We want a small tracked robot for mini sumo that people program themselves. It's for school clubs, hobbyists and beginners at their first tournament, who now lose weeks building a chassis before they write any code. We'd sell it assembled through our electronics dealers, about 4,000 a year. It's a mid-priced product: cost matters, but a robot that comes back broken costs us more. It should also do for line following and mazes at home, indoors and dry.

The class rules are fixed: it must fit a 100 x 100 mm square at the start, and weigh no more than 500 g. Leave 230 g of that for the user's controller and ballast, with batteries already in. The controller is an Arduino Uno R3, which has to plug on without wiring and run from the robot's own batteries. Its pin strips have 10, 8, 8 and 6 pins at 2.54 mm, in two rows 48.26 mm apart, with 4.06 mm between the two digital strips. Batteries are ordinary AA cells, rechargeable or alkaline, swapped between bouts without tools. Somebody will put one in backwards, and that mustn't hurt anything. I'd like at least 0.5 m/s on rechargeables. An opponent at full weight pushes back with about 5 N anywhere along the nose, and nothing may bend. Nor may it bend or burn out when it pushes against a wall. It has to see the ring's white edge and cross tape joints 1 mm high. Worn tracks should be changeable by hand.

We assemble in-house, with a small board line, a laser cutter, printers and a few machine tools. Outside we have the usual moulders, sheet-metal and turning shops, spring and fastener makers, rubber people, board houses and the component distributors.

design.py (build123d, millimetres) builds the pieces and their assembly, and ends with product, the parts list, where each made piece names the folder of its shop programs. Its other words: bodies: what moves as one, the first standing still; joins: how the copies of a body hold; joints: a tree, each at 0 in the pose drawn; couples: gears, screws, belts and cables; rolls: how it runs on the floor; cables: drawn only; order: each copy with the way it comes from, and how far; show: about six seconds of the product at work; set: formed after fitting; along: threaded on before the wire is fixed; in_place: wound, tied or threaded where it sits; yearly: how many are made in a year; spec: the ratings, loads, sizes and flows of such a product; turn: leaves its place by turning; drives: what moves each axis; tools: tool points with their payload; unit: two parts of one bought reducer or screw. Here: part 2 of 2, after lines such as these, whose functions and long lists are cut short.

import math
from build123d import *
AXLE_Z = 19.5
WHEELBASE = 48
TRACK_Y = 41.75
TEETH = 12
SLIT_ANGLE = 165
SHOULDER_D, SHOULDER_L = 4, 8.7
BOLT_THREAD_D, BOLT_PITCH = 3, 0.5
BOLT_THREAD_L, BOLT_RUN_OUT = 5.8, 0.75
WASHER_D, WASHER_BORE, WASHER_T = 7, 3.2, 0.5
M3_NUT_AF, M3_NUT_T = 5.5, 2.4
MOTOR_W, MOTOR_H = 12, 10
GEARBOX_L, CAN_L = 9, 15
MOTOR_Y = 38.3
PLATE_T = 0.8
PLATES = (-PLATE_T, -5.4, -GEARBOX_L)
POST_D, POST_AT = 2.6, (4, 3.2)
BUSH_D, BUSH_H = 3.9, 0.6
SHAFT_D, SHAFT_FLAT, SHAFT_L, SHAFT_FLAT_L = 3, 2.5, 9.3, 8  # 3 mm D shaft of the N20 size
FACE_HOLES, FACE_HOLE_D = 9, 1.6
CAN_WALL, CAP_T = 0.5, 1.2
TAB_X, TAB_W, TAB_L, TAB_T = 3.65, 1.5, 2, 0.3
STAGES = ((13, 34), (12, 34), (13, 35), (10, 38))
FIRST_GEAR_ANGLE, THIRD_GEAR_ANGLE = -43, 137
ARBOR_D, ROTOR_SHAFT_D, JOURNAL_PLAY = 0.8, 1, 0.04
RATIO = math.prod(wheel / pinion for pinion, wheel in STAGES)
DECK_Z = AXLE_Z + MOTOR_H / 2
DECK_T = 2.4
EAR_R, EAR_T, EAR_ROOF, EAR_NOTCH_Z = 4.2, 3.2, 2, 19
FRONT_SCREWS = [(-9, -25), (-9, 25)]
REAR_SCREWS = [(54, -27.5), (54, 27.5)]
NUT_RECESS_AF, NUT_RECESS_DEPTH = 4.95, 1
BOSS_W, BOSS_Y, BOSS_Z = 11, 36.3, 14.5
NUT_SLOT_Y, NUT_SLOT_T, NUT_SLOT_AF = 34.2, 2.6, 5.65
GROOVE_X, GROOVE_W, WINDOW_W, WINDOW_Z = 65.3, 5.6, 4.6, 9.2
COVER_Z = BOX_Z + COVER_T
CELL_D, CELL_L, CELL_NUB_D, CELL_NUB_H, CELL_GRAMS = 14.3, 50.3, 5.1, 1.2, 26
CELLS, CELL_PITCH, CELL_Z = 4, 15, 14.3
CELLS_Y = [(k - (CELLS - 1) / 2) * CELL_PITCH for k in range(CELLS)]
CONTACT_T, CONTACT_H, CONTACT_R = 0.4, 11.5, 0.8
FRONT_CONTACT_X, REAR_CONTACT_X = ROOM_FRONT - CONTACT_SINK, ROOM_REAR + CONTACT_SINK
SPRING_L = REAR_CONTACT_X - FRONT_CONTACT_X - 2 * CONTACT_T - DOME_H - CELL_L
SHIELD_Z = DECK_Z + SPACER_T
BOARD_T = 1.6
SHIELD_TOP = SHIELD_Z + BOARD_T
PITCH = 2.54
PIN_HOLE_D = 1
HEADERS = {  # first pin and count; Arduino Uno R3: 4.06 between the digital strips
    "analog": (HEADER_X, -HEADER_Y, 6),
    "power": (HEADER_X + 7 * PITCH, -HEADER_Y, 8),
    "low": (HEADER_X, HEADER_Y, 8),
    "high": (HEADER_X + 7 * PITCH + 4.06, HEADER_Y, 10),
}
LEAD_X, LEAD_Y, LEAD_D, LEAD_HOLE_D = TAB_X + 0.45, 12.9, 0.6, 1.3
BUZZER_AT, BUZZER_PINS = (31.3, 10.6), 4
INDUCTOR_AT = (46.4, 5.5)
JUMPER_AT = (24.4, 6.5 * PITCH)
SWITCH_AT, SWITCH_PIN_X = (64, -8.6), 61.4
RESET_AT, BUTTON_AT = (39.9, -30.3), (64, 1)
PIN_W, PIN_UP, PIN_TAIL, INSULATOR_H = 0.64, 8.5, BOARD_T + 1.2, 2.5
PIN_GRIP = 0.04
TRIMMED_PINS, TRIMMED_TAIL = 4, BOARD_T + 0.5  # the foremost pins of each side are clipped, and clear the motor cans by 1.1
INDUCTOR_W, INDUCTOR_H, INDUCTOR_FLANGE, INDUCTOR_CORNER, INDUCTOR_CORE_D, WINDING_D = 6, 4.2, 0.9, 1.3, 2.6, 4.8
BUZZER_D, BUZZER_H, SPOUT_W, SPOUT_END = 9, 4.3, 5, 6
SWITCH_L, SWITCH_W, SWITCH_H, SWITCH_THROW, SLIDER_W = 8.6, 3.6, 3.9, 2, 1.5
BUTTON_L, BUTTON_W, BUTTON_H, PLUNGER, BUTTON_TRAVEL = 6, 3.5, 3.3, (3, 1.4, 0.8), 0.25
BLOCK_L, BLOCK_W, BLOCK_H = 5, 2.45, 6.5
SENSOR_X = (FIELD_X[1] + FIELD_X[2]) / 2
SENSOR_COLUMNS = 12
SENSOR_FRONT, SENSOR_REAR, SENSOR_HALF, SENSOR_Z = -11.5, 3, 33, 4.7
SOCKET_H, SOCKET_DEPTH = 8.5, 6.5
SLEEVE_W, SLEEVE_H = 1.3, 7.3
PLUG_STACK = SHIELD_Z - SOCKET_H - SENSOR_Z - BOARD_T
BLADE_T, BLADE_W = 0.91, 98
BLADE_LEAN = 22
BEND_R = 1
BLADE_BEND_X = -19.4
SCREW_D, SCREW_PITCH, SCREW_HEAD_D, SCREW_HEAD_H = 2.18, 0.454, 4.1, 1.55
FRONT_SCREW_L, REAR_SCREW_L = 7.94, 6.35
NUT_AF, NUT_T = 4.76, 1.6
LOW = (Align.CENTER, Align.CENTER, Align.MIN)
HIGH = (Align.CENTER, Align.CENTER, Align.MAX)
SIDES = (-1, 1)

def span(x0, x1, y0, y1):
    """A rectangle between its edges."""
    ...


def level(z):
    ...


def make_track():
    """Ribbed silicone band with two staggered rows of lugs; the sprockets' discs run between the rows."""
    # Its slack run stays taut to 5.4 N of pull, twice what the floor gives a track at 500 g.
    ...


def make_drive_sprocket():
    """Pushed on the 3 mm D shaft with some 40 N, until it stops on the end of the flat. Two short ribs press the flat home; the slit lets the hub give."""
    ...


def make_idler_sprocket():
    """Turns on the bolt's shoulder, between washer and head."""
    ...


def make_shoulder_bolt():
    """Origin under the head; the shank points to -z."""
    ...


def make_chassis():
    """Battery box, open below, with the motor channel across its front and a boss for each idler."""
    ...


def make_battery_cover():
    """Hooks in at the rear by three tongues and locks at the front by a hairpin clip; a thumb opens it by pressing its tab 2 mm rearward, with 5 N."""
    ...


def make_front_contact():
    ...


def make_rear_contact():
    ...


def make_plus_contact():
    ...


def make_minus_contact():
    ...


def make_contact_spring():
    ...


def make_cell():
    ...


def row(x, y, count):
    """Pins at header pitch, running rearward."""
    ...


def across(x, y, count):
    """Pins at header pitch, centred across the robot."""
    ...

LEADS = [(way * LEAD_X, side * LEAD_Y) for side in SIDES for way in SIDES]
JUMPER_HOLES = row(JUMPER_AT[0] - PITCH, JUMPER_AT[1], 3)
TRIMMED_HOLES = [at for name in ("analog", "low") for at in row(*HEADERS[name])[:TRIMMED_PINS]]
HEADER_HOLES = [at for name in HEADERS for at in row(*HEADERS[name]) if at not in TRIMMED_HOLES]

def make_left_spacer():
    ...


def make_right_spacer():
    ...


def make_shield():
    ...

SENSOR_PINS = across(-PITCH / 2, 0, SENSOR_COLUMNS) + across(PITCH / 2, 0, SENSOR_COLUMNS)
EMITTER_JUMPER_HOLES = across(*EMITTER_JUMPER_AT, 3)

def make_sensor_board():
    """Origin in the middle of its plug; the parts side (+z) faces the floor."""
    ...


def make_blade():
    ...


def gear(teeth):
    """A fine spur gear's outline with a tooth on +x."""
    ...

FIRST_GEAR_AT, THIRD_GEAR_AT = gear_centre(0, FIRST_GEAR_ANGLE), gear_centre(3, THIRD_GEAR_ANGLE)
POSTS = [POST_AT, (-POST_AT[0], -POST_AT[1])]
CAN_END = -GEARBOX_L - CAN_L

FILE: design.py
def make_gearbox_frame():
    with BuildPart() as frame:
        for z in PLATES:
            with BuildSketch(level(z)):
                RectangleRounded(MOTOR_W, MOTOR_H, 0.5)
            extrude(amount=PLATE_T)
        with Locations(POSTS):
            Cylinder(POST_D / 2, GEARBOX_L, align=HIGH)
            Cone(0.4, 1, 0.4, align=HIGH, mode=Mode.SUBTRACT)
        Cylinder(BUSH_D / 2, BUSH_H, align=LOW)
        with Locations([(side * FACE_HOLES / 2, 0) for side in SIDES]):
            Cylinder(FACE_HOLE_D / 2, PLATE_T, align=HIGH, mode=Mode.SUBTRACT)
        # journals of the output shaft, the second gear and the motor's shaft, and of the two arbors
        for z, d, length in ((PLATES[0], SHAFT_D, PLATE_T + BUSH_H), (PLATES[1], 1.4, PLATE_T), (PLATES[2], 2.4, PLATE_T)):
            with Locations((0, 0, z)):
                Cylinder((d + JOURNAL_PLAY) / 2, length, align=LOW, mode=Mode.SUBTRACT)
        with Locations((*FIRST_GEAR_AT, PLATES[2]), (*THIRD_GEAR_AT, PLATES[1])):
            Cylinder((ARBOR_D + JOURNAL_PLAY) / 2, -PLATES[1], align=LOW, mode=Mode.SUBTRACT)
    return frame.part


def can_outline(inset=0):
    with BuildSketch() as outline:
        Circle(MOTOR_W / 2 - inset)
        Rectangle(MOTOR_W, MOTOR_H - 2 * inset, mode=Mode.INTERSECT)
    return outline.sketch


def make_motor_can():
    outside, inside = can_outline(), can_outline(CAN_WALL)
    with BuildPart() as can:
        extrude(Pos(0, 0, CAN_END + CAP_T) * outside, amount=CAN_L - CAP_T)
        chamfer(can.edges().group_by(Axis.Z)[-1], 0.3)
        extrude(Pos(0, 0, CAN_END + CAP_T) * inside, amount=CAN_L - CAP_T - 1, mode=Mode.SUBTRACT)
        # two curved magnets
        with BuildSketch(level(CAN_END + 4.5)):
            add(inside)
            Circle(4.15, mode=Mode.SUBTRACT)
            Rectangle(4.4, MOTOR_H, mode=Mode.SUBTRACT)
        extrude(amount=8.5)
        with Locations((0, 0, -GEARBOX_L)):
            Cylinder((ROTOR_SHAFT_D + JOURNAL_PLAY) / 2, 1, align=HIGH, mode=Mode.SUBTRACT)
        # dimples that keep the magnets in place
        for side in SIDES:
            with BuildSketch(Plane.XZ.offset(side * MOTOR_H / 2)):
                with Locations([(way * 1.9, -GEARBOX_L - 6.5) for way in SIDES]):
                    SlotOverall(4.5, 0.6, rotation=90)
            extrude(amount=0.15, both=True, mode=Mode.SUBTRACT)
    return can.part


def make_motor_cap():
    outline = can_outline()
    with BuildPart() as cap:
        extrude(Pos(0, 0, CAN_END) * outline, amount=CAP_T)
        with Locations((0, 0, CAN_END)):
            Cylinder(2.5, 1.2, align=HIGH)
            Cylinder((ROTOR_SHAFT_D + JOURNAL_PLAY) / 2, 2 * CAP_T, mode=Mode.SUBTRACT)
        with Locations([(side * TAB_X, 0, CAN_END) for side in SIDES]):
            Box(TAB_T, TAB_W, CAP_T, align=LOW, mode=Mode.SUBTRACT)
    return cap.part


def make_motor_tab():
    """Solder tab and leaf brush; origin where it leaves the end cap, +x away from the shaft."""
    with BuildPart() as tab:
        with BuildSketch(Plane.YZ):
            SlotOverall(2 * TAB_L, TAB_W, rotation=90)
            add(span(-TAB_W / 2, TAB_W / 2, 0, CAP_T + 1.2))
            with Locations((0, TAB_W / 2 - TAB_L)):
                Circle(0.4, mode=Mode.SUBTRACT)
        extrude(amount=TAB_T / 2, both=True)
        with Locations((0, 0, CAP_T + 0.8)):
            Box(TAB_X - 1.02, 0.2, 0.8, align=(Align.MAX, Align.CENTER, Align.CENTER))
    return tab.part


def make_rotor():
    with BuildPart() as rotor:
        with Locations((0, 0, CAN_END - 0.9)):
            Cylinder(ROTOR_SHAFT_D / 2, -7.2 - CAN_END + 0.9, align=LOW)
        with Locations((0, 0, CAN_END + CAP_T + 0.05)):
            Cylinder(1, 3, align=LOW)
        with BuildSketch(level(CAN_END + 4.5)):
            Circle(4)
            with PolarLocations(3.4, 3):
                Rectangle(3.4, 1.2, mode=Mode.SUBTRACT)
        extrude(amount=8.5)
        with Locations((0, 0, -GEARBOX_L - 1.05)):
            Cylinder(1, 1.2, align=HIGH)
        extrude(Pos(0, 0, -8.6) * gear(STAGES[0][0]), amount=1.4)
    return rotor.part


def make_cluster(stage, wheel, pinion, arbor, arbor_d=ARBOR_D):
    """The wheel of one stage and the pinion of the next; each is (from, to) along the motor."""
    with BuildPart() as cluster:
        for teeth, (z0, z1) in ((STAGES[stage][1], wheel), (STAGES[stage + 1][0], pinion)):
            extrude(Pos(0, 0, z0) * gear(teeth), amount=z1 - z0)
        with Locations((0, 0, arbor[0])):
            Cylinder(arbor_d / 2, arbor[1] - arbor[0], align=LOW)
    return cluster.part


def make_first_gear():
    return make_cluster(0, (-8.15, -7.3), (-7.3, -5.45), (PLATES[2], PLATES[1] + PLATE_T))


def make_second_gear():
    return make_cluster(1, (-6.5, -5.45), (-4.55, -3.3), (-6.5, -3.3), 1.4)


def make_third_gear():
    return make_cluster(2, (-4.55, -3.5), (-3.5, -0.85), (PLATES[1], 0))


def make_output_shaft():
    """Its inner end takes a push on the wheel to the middle plate, through the hub of the second gear."""
    with BuildPart() as shaft:
        with Locations((0, 0, -2.4)):
            Cylinder(SHAFT_D / 2, SHAFT_L + 2.4, align=LOW)
            Cylinder(1, 0.88, align=HIGH)
        extrude(Pos(0, 0, -2.4) * gear(STAGES[3][1]), amount=1.55)
        with BuildSketch(level(SHAFT_L - SHAFT_FLAT_L)):
            add(span(-SHAFT_D, SHAFT_D / 2 - SHAFT_FLAT, -SHAFT_D, SHAFT_D))
        extrude(amount=SHAFT_L, mode=Mode.SUBTRACT)
        chamfer(shaft.edges().group_by(Axis.Z)[-1], 0.2)
    return shaft.part


def gear_angles():
    """How the rotor, the three gears and the output shaft stand when their teeth mesh."""
    toward_pinion = (FIRST_GEAR_ANGLE + 180, FIRST_GEAR_ANGLE, THIRD_GEAR_ANGLE + 180, THIRD_GEAR_ANGLE)
    angles = [SLIT_ANGLE]
    for (pinion, wheel), way in zip(STAGES[::-1], toward_pinion[::-1]):
        angles.insert(0, way + 180 + 180 / pinion + (way - angles[0]) * wheel / pinion)
    return angles


# ================================================================ Fasteners
def make_screw(length):
    with BuildPart() as screw:
        Cylinder(SCREW_HEAD_D / 2, SCREW_HEAD_H, align=LOW)
        fillet(screw.edges().sort_by(Axis.Z)[-1], 0.9)
        Cylinder(SCREW_D / 2, length, align=HIGH)
        chamfer(screw.edges().sort_by(Axis.Z)[0], 0.25)
        for plane in (Plane.XZ, Plane.YZ):
            with BuildSketch(plane):
                Polygon((-1.15, SCREW_HEAD_H), (-0.3, 0.3), (0.3, 0.3), (1.15, SCREW_HEAD_H), align=None)
            extrude(amount=0.25, both=True, mode=Mode.SUBTRACT)
    return screw.part


def make_nut(across_flats, thickness, thread):
    with BuildPart() as nut:
        with BuildSketch():
            RegularPolygon(across_flats / 2, 6, major_radius=False)
        extrude(amount=thickness)
        with BuildSketch(Plane.XZ) as section:
            add(span(thread / 2, across_flats * 0.58, 0, thickness))
            chamfer(section.vertices().group_by(Axis.X)[-1], across_flats * 0.07)
        revolve(axis=Axis.Z, mode=Mode.INTERSECT)
    return nut.part


def make_washer():
    with BuildPart() as washer:
        Cylinder(WASHER_D / 2, WASHER_T, align=LOW)
        Cylinder(WASHER_BORE / 2, WASHER_T, align=LOW, mode=Mode.SUBTRACT)
    return washer.part


# ================================================================ Connectors, switches and buzzer; each has its origin on the board
def make_sensor_socket():
    """2 x 12 socket strip, 2.54 mm pitch, for 0.64 mm square pins."""
    with BuildPart() as socket:
        Box(2 * PITCH, SENSOR_COLUMNS * PITCH + 0.4, SOCKET_H, align=LOW)
        with Locations(SENSOR_PINS):
            Box(SLEEVE_W, SLEEVE_W, SLEEVE_H, align=LOW, mode=Mode.SUBTRACT)
            Box(PIN_W + 0.3, PIN_W + 0.3, SOCKET_H, align=LOW, mode=Mode.SUBTRACT)
    return socket.part


def make_socket_contact():
    """A square sleeve that grips the pin, with its tail soldered through the shield."""
    with BuildPart() as contact:
        Box(SLEEVE_W, SLEEVE_W, SLEEVE_H, align=LOW)
        with Locations((0, 0, SOCKET_H - SOCKET_DEPTH)):
            Box(PIN_W - PIN_GRIP, PIN_W - PIN_GRIP, SOCKET_DEPTH, align=LOW, mode=Mode.SUBTRACT)
        Cylinder(PIN_HOLE_D / 2 - 0.02, BOARD_T, align=HIGH)
        with Locations((0, 0, -BOARD_T)):
            Cone(0.25, PIN_HOLE_D / 2 - 0.02, PIN_TAIL - BOARD_T, align=HIGH)
    return contact.part


def make_sensor_plug():
    """An insulator of the 2 x 12 stacking header: one lies on the board, one against the socket."""
    with BuildPart() as plug:
        Box(2 * PITCH, SENSOR_COLUMNS * PITCH, INSULATOR_H, align=LOW)
        with Locations(SENSOR_PINS):
            Box(PIN_W, PIN_W, INSULATOR_H, align=LOW, mode=Mode.SUBTRACT)
    return plug.part


def make_plug_pin():
    with BuildPart() as pin:
        with Locations((0, 0, -PIN_TAIL)):
            Box(PIN_W, PIN_W, PIN_TAIL + PLUG_STACK + SOCKET_DEPTH - 0.7, align=LOW)
        chamfer(pin.edges().group_by(Axis.Z)[-1], 0.15)
    return pin.part


def make_header(count):
    """The insulator of a pin strip; origin under its first pin."""
    with BuildPart() as strip:
        with BuildSketch():
            with Locations(row(0, 0, count)):
                RectangleRounded(PITCH + 0.1, INSULATOR_H, 0.5)
                Rectangle(PIN_W - PIN_GRIP, PIN_W - PIN_GRIP, mode=Mode.SUBTRACT)
        extrude(amount=INSULATOR_H)
    return strip.part


def make_header_pin(tail):
    with BuildPart() as pin:
        with Locations((0, 0, -tail)):
            Box(PIN_W, PIN_W, tail + PIN_UP, align=LOW)
        chamfer(pin.edges().group_by(Axis.Z)[-1], 0.15)
    return pin.part


def make_inductor_core():
    """Ferrite drum with eight-sided flanges."""
    with BuildPart() as core:
        for z in (0, INDUCTOR_H - INDUCTOR_FLANGE):
            with BuildSketch(level(z)) as flange:
                Rectangle(INDUCTOR_W, INDUCTOR_W)
                chamfer(flange.vertices(), INDUCTOR_CORNER)
                fillet(flange.vertices(), 1)
            extrude(amount=INDUCTOR_FLANGE)
        Cylinder(INDUCTOR_CORE_D / 2, INDUCTOR_H, align=LOW)
    return core.part


def make_inductor_winding():
    with BuildPart() as winding:
        with BuildSketch(Plane.XZ) as section:
            add(span(INDUCTOR_CORE_D / 2, WINDING_D / 2, INDUCTOR_FLANGE, INDUCTOR_H - INDUCTOR_FLANGE))
            fillet(section.vertices().group_by(Axis.X)[-1], 0.5)
        revolve(axis=Axis.Z)
    return winding.part


def make_shorting_block():
    """Origin under the hole that takes the pin."""
    with BuildPart() as block:
        with Locations((0, -PITCH / 2)):
            Box(BLOCK_W, BLOCK_L, BLOCK_H - 1.4, align=LOW)
            Box(BLOCK_W - 0.5, BLOCK_L - 0.3, BLOCK_H, align=LOW)
        with Locations((0, -PITCH / 2, BLOCK_H)):
            Box(BLOCK_W, BLOCK_L, 0.7, align=HIGH)
        chamfer(block.edges().group_by(Axis.Z)[-1], 0.2)
        with Locations((0, 0), (0, -PITCH)):
            Box(PIN_W - PIN_GRIP, PIN_W - PIN_GRIP, BLOCK_H - 0.4, align=LOW, mode=Mode.SUBTRACT)
    return block.part


def make_buzzer():
    """Magnetic buzzer that sounds through a spout at its side."""
    with BuildPart() as buzzer:
        Cylinder(BUZZER_D / 2, BUZZER_H, align=LOW)
        with BuildSketch(level(BUZZER_H / 2)):
            add(span(0, SPOUT_END, -SPOUT_W / 2, SPOUT_W / 2))
        extrude(amount=BUZZER_H / 2)
        chamfer(buzzer.edges().group_by(Axis.Z)[-1], 0.2)
        # seam between base and cap
        with BuildSketch(level(BUZZER_H / 2)):
            Circle(BUZZER_D / 2)
            Circle(BUZZER_D / 2 - 0.15, mode=Mode.SUBTRACT)
        extrude(amount=-0.15, mode=Mode.SUBTRACT)
        with Locations((SPOUT_END, 0, BUZZER_H * 0.75)):
            Box(6, SPOUT_W - 1.4, 1, mode=Mode.SUBTRACT)
        with GridLocations(BUZZER_PINS, 0, 2, 1):
            Cylinder(0.35, PIN_TAIL, align=HIGH)
    return buzzer.part


def make_power_switch():
    """Right-angle slide switch; its knob points to the rear."""
    legs = SWITCH_PIN_X - SWITCH_AT[0]
    with BuildPart() as switch:
        Box(SWITCH_W, SWITCH_L, SWITCH_H, align=LOW)
        chamfer(switch.edges().group_by(Axis.Z)[-1], 0.2)
        with Locations((SWITCH_W / 2, 0, SWITCH_H / 2)):
            Box(SWITCH_W, SLIDER_W + SWITCH_THROW, SLIDER_W + 0.1, mode=Mode.SUBTRACT)
        # the cover's folded tabs and three legs
        with Locations([(0.9, side * 2.6, SWITCH_H) for side in SIDES]):
            Box(1, 2.2, 0.3)
        with Locations([(legs, y, SWITCH_H / 2) for _, y in across(0, 0, 3)]):
            Box(0.3, 0.6, SWITCH_H / 2 + PIN_TAIL, align=HIGH)
            Box(-legs - SWITCH_W / 2, 0.6, 0.3, align=(Align.MIN, Align.CENTER, Align.MAX))
    return switch.part


def make_switch_knob():
    with BuildPart() as knob:
        with Locations((0, 0, SWITCH_H / 2)):
            Box(SWITCH_W / 2 + 1.7, SLIDER_W, SLIDER_W, align=(Align.MIN, Align.CENTER, Align.CENTER))
    return knob.part


def make_button():
    with BuildPart() as button:
        Box(BUTTON_L, BUTTON_W, BUTTON_H, align=LOW)
        chamfer(button.edges().group_by(Axis.Z)[-1], 0.25)
        Box(BUTTON_L + 2, 0.8, 0.3, align=LOW)
        with Locations((0, 0, BUTTON_H)):
            Box(PLUNGER[0] + 0.1, PLUNGER[1] + 0.1, 1 + BUTTON_TRAVEL, align=HIGH, mode=Mode.SUBTRACT)
    return button.part


def make_button_plunger():
    with BuildPart() as plunger:
        with Locations((0, 0, BUTTON_H - 1)):
            Box(PLUNGER[0], PLUNGER[1], PLUNGER[2] + 1, align=LOW)
    return plunger.part


# ================================================================ Places
def outward(x, y, side, turn=0):
    """On an axle, with z pointing out of that side."""
    return Location((x, side * y, AXLE_Z), (-90 * side, 0, 0)) * Rot(0, 0, turn)


def end_wall(way, y, off=0):
    """On the battery box's front (1) or rear (-1) wall, with z pointing at the cells and y up."""
    x = FRONT_CONTACT_X if way > 0 else REAR_CONTACT_X
    return Plane((x + way * off, y, CELL_Z), x_dir=(0, way, 0), z_dir=(way, 0, 0)).location


if __name__ == "__main__":
    track, drive_sprocket, idler_sprocket, bolt = make_track(), make_drive_sprocket(), make_idler_sprocket(), make_shoulder_bolt()
    washer, idler_nut, nut = make_washer(), make_nut(M3_NUT_AF, M3_NUT_T, BOLT_THREAD_D), make_nut(NUT_AF, NUT_T, SCREW_D)
    front_screw, rear_screw = make_screw(FRONT_SCREW_L), make_screw(REAR_SCREW_L)
    front_contact, spring, cell = make_front_contact(), make_contact_spring(), make_cell()
    frame, can, cap, tab, rotor = make_gearbox_frame(), make_motor_can(), make_motor_cap(), make_motor_tab(), make_rotor()
    first_gear, second_gear, third_gear, shaft = make_first_gear(), make_second_gear(), make_third_gear(), make_output_shaft()
    pin, trimmed_pin, block = make_header_pin(PIN_TAIL), make_header_pin(TRIMMED_TAIL), make_shorting_block()
    jumper_header, eight_way, button, plunger = make_header(3), make_header(8), make_button(), make_button_plunger()
    emitter_pins = [Location((SENSOR_X + x, -y, SENSOR_Z + BOARD_T)) for x, y in EMITTER_JUMPER_HOLES]
    socket_contact, plug, plug_pin = make_socket_contact(), make_sensor_plug(), make_plug_pin()
    buttons = [Location((*RESET_AT, SHIELD_TOP)), Location((*BUTTON_AT, SHIELD_TOP), (0, 0, 90))]
    motors = [outward(0, MOTOR_Y, side) for side in SIDES]
    turns = [Rot(0, 0, angle) for angle in gear_angles()]
    lean = math.radians(BLADE_LEAN)
    blade_place = Plane((BLADE_BEND_X, 0, SHIELD_TOP - BEND_R), x_dir=(0, 1, 0), z_dir=(math.cos(lean), 0, -math.sin(lean))).offset(-BLADE_T - BEND_R).location

    assembly = Compound(children=[
        Location((0, 0, 0)) * make_chassis(),  # Chassis-1
        Location((0, 0, 0)) * make_battery_cover(),  # Battery cover-1
        *[end_wall(1, side * CELL_PITCH) * front_contact for side in SIDES],  # Front contact
        end_wall(-1, 0) * make_rear_contact(),  # Rear contact-1
        end_wall(-1, CELLS_Y[0]) * make_plus_contact(),  # Plus contact-1
        end_wall(-1, CELLS_Y[3]) * make_minus_contact(),  # Minus contact-1
        *[end_wall((-1) ** k, y, CONTACT_T) * spring for k, y in enumerate(CELLS_Y)],  # Contact spring
        *[end_wall((-1) ** k, y, CONTACT_T + SPRING_L) * cell for k, y in enumerate(CELLS_Y)],  # Cell
        *[motor * frame for motor in motors],  # Gearbox frame
        *[motor * can for motor in motors],  # Motor can
        *[motor * cap for motor in motors],  # Motor cap
        *[motor * Rot(0, 0, turn) * Pos(TAB_X, 0, CAN_END) * tab for motor in motors for turn in (180, 0)],  # Motor tab
        *[motor * turns[0] * rotor for motor in motors],  # Rotor
        *[motor * Pos(*FIRST_GEAR_AT) * turns[1] * first_gear for motor in motors],  # First gear
        *[motor * turns[2] * second_gear for motor in motors],  # Second gear
        *[motor * Pos(*THIRD_GEAR_AT) * turns[3] * third_gear for motor in motors],  # Third gear
        *[motor * turns[4] * shaft for motor in motors],  # Output shaft
        *[outward(0, TRACK_Y, side, SLIT_ANGLE) * drive_sprocket for side in SIDES],  # Drive sprocket
        *[outward(WHEELBASE, TRACK_Y, side, 180 / TEETH) * idler_sprocket for side in SIDES],  # Idler sprocket
        *[outward(WHEELBASE, BOSS_Y + WASHER_T + SHOULDER_L, side) * bolt for side in SIDES],  # Shoulder bolt
        *[outward(WHEELBASE, BOSS_Y, side) * washer for side in SIDES],  # Idler washer
        *[outward(WHEELBASE, NUT_SLOT_Y - M3_NUT_T, side, 30) * idler_nut for side in SIDES],  # Idler nut
        *[outward(WHEELBASE / 2, TRACK_Y, side) * track for side in SIDES],  # Track
        Location((0, 0, DECK_Z)) * make_left_spacer(),  # Left spacer-1
        Location((0, 0, DECK_Z)) * make_right_spacer(),  # Right spacer-1
        Location((0, 0, SHIELD_Z)) * make_shield(),  # Shield-1
        blade_place * make_blade(),  # Blade-1
        *[Location((x, y, SHIELD_TOP + BLADE_T)) * front_screw for x, y in FRONT_SCREWS],  # Front screw
        *[Location((x, y, SHIELD_TOP)) * rear_screw for x, y in REAR_SCREWS],  # Rear screw
        *[Location((x, y, DECK_Z - EAR_ROOF - NUT_T)) * nut for x, y in FRONT_SCREWS],  # Nut
        *[Location((x, y, DECK_Z - DECK_T + NUT_RECESS_DEPTH - NUT_T)) * nut for x, y in REAR_SCREWS],  # Nut
        Location((SENSOR_X, 0, SHIELD_Z), (180, 0, 0)) * make_sensor_socket(),  # Sensor socket-1
        *[Location((SENSOR_X + x, y, SHIELD_Z), (180, 0, 0)) * socket_contact for x, y in SENSOR_PINS],  # Socket contact
        Location((*HEADERS["analog"][:2], SHIELD_TOP)) * make_header(6),  # Six-way header-1
        *[Location((*HEADERS[name][:2], SHIELD_TOP)) * eight_way for name in ("power", "low")],  # Eight-way header
        Location((*HEADERS["high"][:2], SHIELD_TOP)) * make_header(10),  # Ten-way header-1
        *[Location((x, y, SHIELD_TOP)) * pin for x, y in HEADER_HOLES],  # Header pin
        *[Location((x, y, SHIELD_TOP)) * trimmed_pin for x, y in TRIMMED_HOLES],  # Trimmed pin
        Location((*JUMPER_HOLES[0], SHIELD_TOP)) * jumper_header,  # Jumper header-1
        *[Location((x, y, SHIELD_TOP)) * pin for x, y in JUMPER_HOLES],  # Jumper pin
        Location((*JUMPER_AT, SHIELD_TOP + INSULATOR_H)) * block,  # Shorting block-1
        emitter_pins[0] * Rot(0, 0, -90) * jumper_header,  # Jumper header-2
        *[place * pin for place in emitter_pins],  # Jumper pin
        emitter_pins[0] * Pos(0, 0, INSULATOR_H) * block,  # Shorting block-2
        Location((*INDUCTOR_AT, SHIELD_TOP)) * make_inductor_core(),  # Inductor core-1
        Location((*INDUCTOR_AT, SHIELD_TOP)) * make_inductor_winding(),  # Inductor winding-1
        Location((*BUZZER_AT, SHIELD_TOP)) * make_buzzer(),  # Buzzer-1
        Location((*SWITCH_AT, SHIELD_TOP)) * make_power_switch(),  # Power switch-1
        Location((SWITCH_AT[0], SWITCH_AT[1] + SWITCH_THROW / 2, SHIELD_TOP)) * make_switch_knob(),  # Switch knob-1
        *[place * button for place in buttons],  # Button
        *[place * plunger for place in buttons],  # Button plunger
        *[Location((SENSOR_X, 0, SENSOR_Z + BOARD_T + z)) * plug for z in (0, PLUG_STACK - INSULATOR_H)],  # Sensor plug
        *[Location((SENSOR_X + x, y, SENSOR_Z + BOARD_T)) * plug_pin for x, y in SENSOR_PINS],  # Plug pin
        Location((SENSOR_X, 0, SENSOR_Z + BOARD_T), (180, 0, 0)) * make_sensor_board(),  # Sensor board-1
    ])


# ================================================================ Product
GEARMOTOR = f"micro metal gear motor HP 6 V 1.6 A, {RATIO:.2f}:1 spur gearbox"
SOCKET, PLUG, JUMPER = "socket strip 2 x 12, 2.54 mm", "stacking pin header 2 x 12, 2.54 mm", "pin header 1 x 3, 2.54 mm"
HEADER, INDUCTOR = "breakaway pin header, 2.54 mm", "power inductor 10 uH 2 A, 6 x 6 mm"
SWITCH, BUTTON = "slide switch SPDT right-angle, 30 V 0.3 A", "tactile switch 6 x 3.5 mm, 12 V 50 mA"
PUSHBUTTONS = (("reset button", RESET_AT, 1), ("user button", BUTTON_AT, 2))
HANDS = (("left", -1, 1), ("right", 1, 2))  # name, side, copy number
GEAR_TRAIN = (("rotor", "Rotor", (0, 0)), ("first gear", "First gear", FIRST_GEAR_AT), ("second gear", "Second gear", (0, 0)),
              ("third gear", "Third gear", THIRD_GEAR_AT), ("drive", "Output shaft", (0, 0)))
MOTOR_PARTS = ("Gearbox frame", "Motor can", "Motor cap", *(piece for _, piece, _ in GEAR_TRAIN))
UP, DOWN = [0, 0, 1], [0, 0, -1]


def copies(piece, count=2):
    return [f"{piece}-{n + 1}" for n in range(count)]


def unc_thread(male, length):
    return [{"male": male, "d": SCREW_D, "pitch": SCREW_PITCH, "from": [0, 0, 0], "to": [0, 0, -length if male else length]}]


SOCKET_CONTACTS, PLUG_PINS = copies("Socket contact", len(SENSOR_PINS)), copies("Plug pin", len(SENSOR_PINS))
HEADER_PINS, JUMPER_PINS = copies("Header pin", len(HEADER_HOLES)) + copies("Trimmed pin", len(TRIMMED_HOLES)), copies("Jumper pin", 6)
SPRING_CONTACTS = ("Front contact-1", "Rear contact-1", "Front contact-2", "Minus contact-1")
STRIPS = dict(zip(HEADERS, ("Six-way header-1", *copies("Eight-way header"), "Ten-way header-1")))

product = {
    "name": "Zumo tracked mini sumo robot for Arduino, v1.2",
    "yearly": 4000,
    "pieces": {
        "Chassis": {"folder": "chassis", "material": "ABS", "finish": "black plastic"},
        "Battery cover": {"folder": "battery_cover", "material": "ABS", "finish": "black plastic"},
        "Front contact": {"folder": "front_contact", "material": "steel DC01", "finish": "nickel", "set": True},
        "Rear contact": {"folder": "rear_contact", "material": "steel DC01", "finish": "nickel", "set": True},
        "Plus contact": {"folder": "plus_contact", "material": "steel DC01", "finish": "nickel"},
        "Minus contact": {"folder": "minus_contact", "material": "steel DC01", "finish": "nickel", "set": True},
        "Contact spring": {"folder": "contact_spring", "material": "spring steel", "finish": "nickel"},
        "Drive sprocket": {"folder": "drive_sprocket", "material": "acetal (POM)", "finish": "white plastic"},
        "Idler sprocket": {"folder": "idler_sprocket", "material": "acetal (POM)", "finish": "white plastic"},
        "Shoulder bolt": {"folder": "shoulder_bolt", "material": "cold-heading steel C10C", "finish": "nickel",
                          "threads": [{"male": True, "d": BOLT_THREAD_D, "pitch": BOLT_PITCH, "from": [0, 0, -SHOULDER_L - BOLT_RUN_OUT], "to": [0, 0, -SHOULDER_L - BOLT_THREAD_L]}]},
        "Track": {"folder": "track", "material": "silicone", "finish": "black rubber"},
        "Left spacer": {"folder": "left_spacer", "material": "acrylic", "finish": "black plastic"},
        "Right spacer": {"folder": "right_spacer", "material": "acrylic", "finish": "black plastic"},
        "Shield": {"folder": "shield", "material": "FR4", "finish": "black plastic"},
        "Sensor board": {"folder": "sensor_board", "material": "FR4", "finish": "black plastic"},
        "Blade": {"folder": "blade", "material": "stainless steel 304", "finish": "stainless steel"},
        "Cell": {"bought": "CELL AA", "grams": CELL_GRAMS},
        "Idler washer": {"bought": "ISO7089 M3"},
        "Idler nut": {"bought": "ISO4032 M3"},
        "Front screw": {"bought": "pan head screw #2-56 UNC x 5/16 in", "material": "steel", "finish": "zinc steel", "threads": unc_thread(True, FRONT_SCREW_L)},
        "Rear screw": {"bought": "pan head screw #2-56 UNC x 1/4 in", "material": "steel", "finish": "zinc steel", "threads": unc_thread(True, REAR_SCREW_L)},
        "Nut": {"bought": "hex nut #2-56 UNC", "material": "steel", "finish": "zinc steel", "threads": unc_thread(False, NUT_T)},
        "Gearbox frame": {"bought": GEARMOTOR, "material": "brass", "finish": "brass", "grams": 2.6},
        "Motor can": {"bought": GEARMOTOR, "material": "steel", "finish": "zinc steel", "grams": 3.5},
        "Motor cap": {"bought": GEARMOTOR, "material": "PA6", "finish": "black plastic", "grams": 0.2},
        "Motor tab": {"bought": GEARMOTOR, "material": "brass", "finish": "tin", "grams": 0.02},
        "Rotor": {"bought": GEARMOTOR, "material": "steel", "finish": "copper", "grams": 1.9},
        "First gear": {"bought": GEARMOTOR, "material": "steel", "finish": "steel", "grams": 0.16},
        "Second gear": {"bought": GEARMOTOR, "material": "steel", "finish": "steel", "grams": 0.17},
        "Third gear": {"bought": GEARMOTOR, "material": "steel", "finish": "steel", "grams": 0.19},
        "Output shaft": {"bought": GEARMOTOR, "material": "steel", "finish": "steel", "grams": 0.75},
        "Sensor socket": {"bought": SOCKET, "material": "PBT-GF30", "finish": "black plastic", "grams": 1.4},
        "Socket contact": {"bought": SOCKET, "material": "phosphor bronze", "finish": "tin", "grams": 0.03},
        **{f"{name}-way header": {"bought": HEADER, "material": "PBT-GF30", "finish": "black plastic", "grams": grams}
           for name, grams in (("Six", 0.12), ("Eight", 0.16), ("Ten", 0.2))},
        "Header pin": {"bought": HEADER, "material": "brass", "finish": "brass", "grams": 0.04},
        "Trimmed pin": {"bought": HEADER, "material": "brass", "finish": "brass", "grams": 0.04},
        "Inductor core": {"bought": INDUCTOR, "material": "ferrite", "finish": "dark grey plastic", "grams": 0.35},
        "Inductor winding": {"bought": INDUCTOR, "material": "copper", "finish": "copper", "grams": 0.15},
        "Jumper header": {"bought": JUMPER, "material": "PBT-GF30", "finish": "black plastic", "grams": 0.06},
        "Jumper pin": {"bought": JUMPER, "material": "brass", "finish": "brass", "grams": 0.04},
        "Shorting block": {"bought": "shorting block 2.54 mm", "material": "PBT-GF30", "finish": "#2466c4 plastic", "grams": 0.15},
        "Buzzer": {"bought": "magnetic buzzer 9 mm, 5 V 80 mA, side sound port", "material": "PBT-GF30", "finish": "black plastic", "grams": 0.7},
        "Power switch": {"bought": SWITCH, "material": "steel", "finish": "blackened steel", "grams": 0.35},
        "Switch knob": {"bought": SWITCH, "material": "PA6", "finish": "black plastic", "grams": 0.02},
        "Button": {"bought": BUTTON, "material": "steel", "finish": "dark grey plastic", "grams": 0.15},
        "Button plunger": {"bought": BUTTON, "material": "PA6", "finish": "black plastic", "grams": 0.01},
        "Sensor plug": {"bought": PLUG, "material": "PBT-GF30", "finish": "black plastic", "grams": 0.5},
        "Plug pin": {"bought": PLUG, "material": "brass", "finish": "brass", "grams": 0.07},
    },
    "bodies": {
        "chassis": ["Chassis-1"],
        **{f"{hand} {name}": [f"{piece}-{n}"] for hand, _, n in HANDS for name, piece, _ in GEAR_TRAIN[:-1]},
        **{f"{hand} drive": [f"Output shaft-{n}", f"Drive sprocket-{n}"] for hand, _, n in HANDS},
        **{f"{hand} idler": [f"Idler sprocket-{n}"] for hand, _, n in HANDS},
        "switch knob": ["Switch knob-1"],
        **{name: [f"Button plunger-{n}"] for name, _, n in PUSHBUTTONS},
    },
    "joins": [
        *[[f"Output shaft-{n}", f"Drive sprocket-{n}", "press"] for n in (1, 2)],
        *[[contact, "Chassis-1", "press"] for contact in (*copies("Front contact"), "Rear contact-1")],
        *[[contact, spring, "stake"] for contact, spring in zip(SPRING_CONTACTS, copies("Contact spring", CELLS))],
        *[[part, "Chassis-1", "press"] for part in ("Nut-3", "Nut-4")],
        # the single contacts slide in their slots and hang from the shield by their tabs
        ["Plus contact-1", "Shield-1", "solder"],
        ["Minus contact-1", "Shield-1", "solder"],
        ["Battery cover-1", "Chassis-1", "snap"],
        *[[part, "Shield-1", "solder"] for part in
          (*SOCKET_CONTACTS, *HEADER_PINS, *JUMPER_PINS[:3], "Inductor core-1", "Buzzer-1", "Power switch-1", *copies("Button"))],
        *[[pin, strip, "press"] for name, strip in STRIPS.items()
          for pin, at in zip(HEADER_PINS, HEADER_HOLES + TRIMMED_HOLES) if at in row(*HEADERS[name])],
        *[[pin, f"Jumper header-{k // 3 + 1}", "press"] for k, pin in enumerate(JUMPER_PINS)],
        # the buzzer's block is parked on the middle pin until the user picks its pin; blocks and plug are held by sprung contacts
        ["Shorting block-1", "Jumper pin-2", "press"],
        *[["Shorting block-2", pin, "press"] for pin in JUMPER_PINS[3:5]],
        *[[pin, contact, "press"] for pin, contact in zip(PLUG_PINS, SOCKET_CONTACTS)],
        *[[pin, "Sensor board-1", "solder"] for pin in PLUG_PINS + JUMPER_PINS[3:]],
    ],
    "joints": [
        *[{"name": f"{hand} {name}", "type": "hinge", "on": "chassis", "moves": f"{hand} {name}",
           "at": [x, side * (MOTOR_Y - (0 if name == "drive" else 5)), AXLE_Z - side * y], "axis": [0, -1, 0]}
          for hand, side, _ in HANDS for name, _, (x, y) in GEAR_TRAIN[::-1]],
        *[{"name": f"{hand} idler", "type": "hinge", "on": "chassis", "moves": f"{hand} idler",
           "at": [WHEELBASE, side * TRACK_Y, AXLE_Z], "axis": [0, -1, 0]} for hand, side, _ in HANDS],
        {"name": "power", "type": "slide", "on": "chassis", "moves": "switch knob", "at": [*SWITCH_AT, SHIELD_TOP + SWITCH_H / 2],
         "axis": [0, 1, 0], "range": [-SWITCH_THROW, 0]},
        *[{"name": name, "type": "slide", "on": "chassis", "moves": name, "at": [*at, SHIELD_TOP + BUTTON_H], "axis": DOWN, "range": [0, BUTTON_TRAVEL]}
          for name, at, _ in PUSHBUTTONS],
    ],
    "couples": [
        *[{"follows": f"{hand} {GEAR_TRAIN[k][0]}", "drive": f"{hand} {GEAR_TRAIN[k + 1][0]}", "ratio": -STAGES[k][1] / STAGES[k][0],
           "between": [f"{GEAR_TRAIN[k][1]}-{n}", f"{GEAR_TRAIN[k + 1][1]}-{n}"], "unit": True} for hand, _, n in HANDS for k in (3, 2, 1, 0)],
        *[{"follows": f"{hand} idler", "drive": f"{hand} drive", "between": [f"Idler sprocket-{n}", f"Drive sprocket-{n}"], "belt": f"Track-{n}"}
          for hand, _, n in HANDS],
    ],

    "drives": [{"joint": f"{hand} drive", "by": [f"Motor can-{n}", f"Rotor-{n}"], "rated": 0.04, "peak": 0.155, "speed": 2400, "brake": False}
               for hand, _, n in HANDS],
    "rolls": {"along": [-1, 0, 0], "wheels": [[f"{hand} {name}", f"{name.title()} sprocket-{n}"] for hand, _, n in HANDS for name in ("drive", "idler")]},
    "tools": [{"on": "Shield-1", "at": [WHEELBASE / 2, 0, SHIELD_TOP], "payload_kg": 0.23}],  # what the 500 g class leaves for controller and ballast
    # VBAT, 4.8 V (6 V on alkaline cells), 3.2 A with both motors stalled: four cells, contacts, solder tabs, resettable fuse, 12 A FETs that the
    #   slide switch turns on. The fuse holds 2 A and trips from 3.5 A; the tracks slip at 1.2 A. The switch cuts the drives; there is no stop button.
    #   Each motor hangs on one 1.5 A bridge of the DRV8835 by the two wires below; the bridge brakes by shorting it. No encoders are fitted.
    #   The buzzer hangs on a FET of its own.
    # VIN, 7.5 V 0.5 A: boost regulator on the shield, to the Arduino's header; its 5 A diode outlasts the fuse in a short.
    # 5 V, 0.05 A: from the Arduino, to the driver's logic and through the 2 x 12 socket to the six floor sensors (pins 4, A3, 11, A0, A2, 5).
    #   A jumper on their board gives the emitters' switch to pin 2 or A4; without it they stay on.
    # 3.3 V, 0.15 A: regulator on the shield, for accelerometer, compass and gyro (I2C).
    # The four bare leads are soldered to the motor tabs before the motors go in, and to the shield after it is screwed down.
    "cables": [{"d": LEAD_D, "finish": "tin", "through": [["chassis", [x, y, AXLE_Z], UP], ["chassis", [x, y, SHIELD_TOP + 0.5], UP]]} for x, y in LEADS],
    "order": [
        {"put": ["Chassis-1"]},
        {"put": ["Nut-1", "Nut-2"], "path": [[0, 0, -1.6], [-8, 0, 0]]},
        {"put": ["Nut-3", "Nut-4"], "from": DOWN, "travel": 25},
        *[{"put": [f"{piece}-{n}" for piece in MOTOR_PARTS] + [f"Motor tab-{2 * n - 1}", f"Motor tab-{2 * n}"], "from": UP, "travel": 15} for n in (1, 2)],
        {"put": copies("Idler nut"), "from": UP, "travel": 12},
        {"put": ["Left spacer-1", "Right spacer-1"], "from": UP, "travel": 10},
        {"group": "shield", "steps": [
            {"put": ["Shield-1"]},
            {"put": ["Inductor core-1", "Inductor winding-1"], "from": UP, "travel": 10},
            {"put": ["Power switch-1", "Switch knob-1"], "from": UP, "travel": 10},
            *[{"put": [f"Button-{n}", f"Button plunger-{n}"], "from": UP, "travel": 10} for n in (1, 2)],
            {"put": ["Buzzer-1"], "from": UP, "travel": 10},
            # the eight pins over the motors are clipped once they are soldered
            {"put": [*STRIPS.values(), *HEADER_PINS], "from": UP, "travel": 10},
            {"put": ["Jumper header-1", *JUMPER_PINS[:3]], "from": UP, "travel": 10},
            {"put": ["Shorting block-1"], "from": UP, "travel": 10},
            {"put": ["Sensor socket-1", *SOCKET_CONTACTS], "from": DOWN, "travel": 10}]},
        {"put": ["@shield"], "from": UP, "travel": 20},
        {"put": copies("Rear screw"), "from": UP, "travel": 15},
        {"put": ["Blade-1"], "from": UP, "travel": 45},
        {"put": copies("Front screw"), "from": UP, "travel": 20},
        *[step for n, contact in enumerate(SPRING_CONTACTS, 1) for step in (
            {"group": f"contact {n}", "steps": [{"put": [f"Contact spring-{n}"]}, {"put": [contact], "from": [(-1) ** n, 0, 0], "travel": 8}]},
            {"put": [f"@contact {n}"], "from": DOWN, "travel": 28})],
        {"put": ["Plus contact-1"], "from": DOWN, "travel": 28},
        *[step for _, side, n in HANDS for step in (
            {"put": [f"Idler washer-{n}"], "from": [0, side, 0], "travel": 15},
            {"put": [f"Idler sprocket-{n}"], "from": [0, side, 0], "travel": 20},
            {"put": [f"Shoulder bolt-{n}"], "from": [0, side, 0], "travel": 22},
            {"put": [f"Drive sprocket-{n}"], "from": [0, side, 0], "travel": 20},
            {"put": [f"Track-{n}"], "in_place": "wound"})],  # stretched over both sprockets by hand
        {"group": "floor sensors", "steps": [
            {"put": ["Sensor board-1"]},
            {"put": [*copies("Sensor plug"), *PLUG_PINS], "from": UP, "travel": 10},
            {"put": ["Jumper header-2", *JUMPER_PINS[3:]], "from": UP, "travel": 10},
            {"put": ["Shorting block-2"], "from": UP, "travel": 10}]},
        {"put": ["@floor sensors"], "from": DOWN, "travel": 28},
        {"put": copies("Cell", CELLS), "from": DOWN, "travel": 25},  # each goes in minus end first and squeezes its spring
        {"put": ["Battery cover-1"], "turn": {"at": [GROOVE_X, 0, COVER_Z], "axis": [0, 1, 0], "angle": -14}, "path": [[-3, 0, -0.75], [0, 0, -20]]},
    ],
    "show": [
        {"move": {"user button": BUTTON_TRAVEL}, "light": True, "seconds": 0.3},
        {"move": {"user button": 0}, "seconds": 0.3},
        {"move": {"roll": 130}, "seconds": 1.4},
        {"move": {"roll": 30}, "seconds": 1.1},
        {"move": {"roll": 160}, "seconds": 1},
        {"move": {"roll": 0}, "seconds": 1.5},
        {"move": {"power": -SWITCH_THROW}, "light": False, "seconds": 0.4},
    ],
    "spec": {
        "size": [98, 98, None],  # the length goes with the hand-bent blade's lean, and is 98.9 here; the class allows 100
        "grams": 165 + CELLS * CELL_GRAMS,  # as shipped, and four NiMH cells
        "volts": 4.8,
        "loads": [{"on": "Blade-1", "newtons": 5, "way": [1, 0, 0], "at": [-29, 0, 8]}],  # an opponent of 500 g that pushes back
    },
}
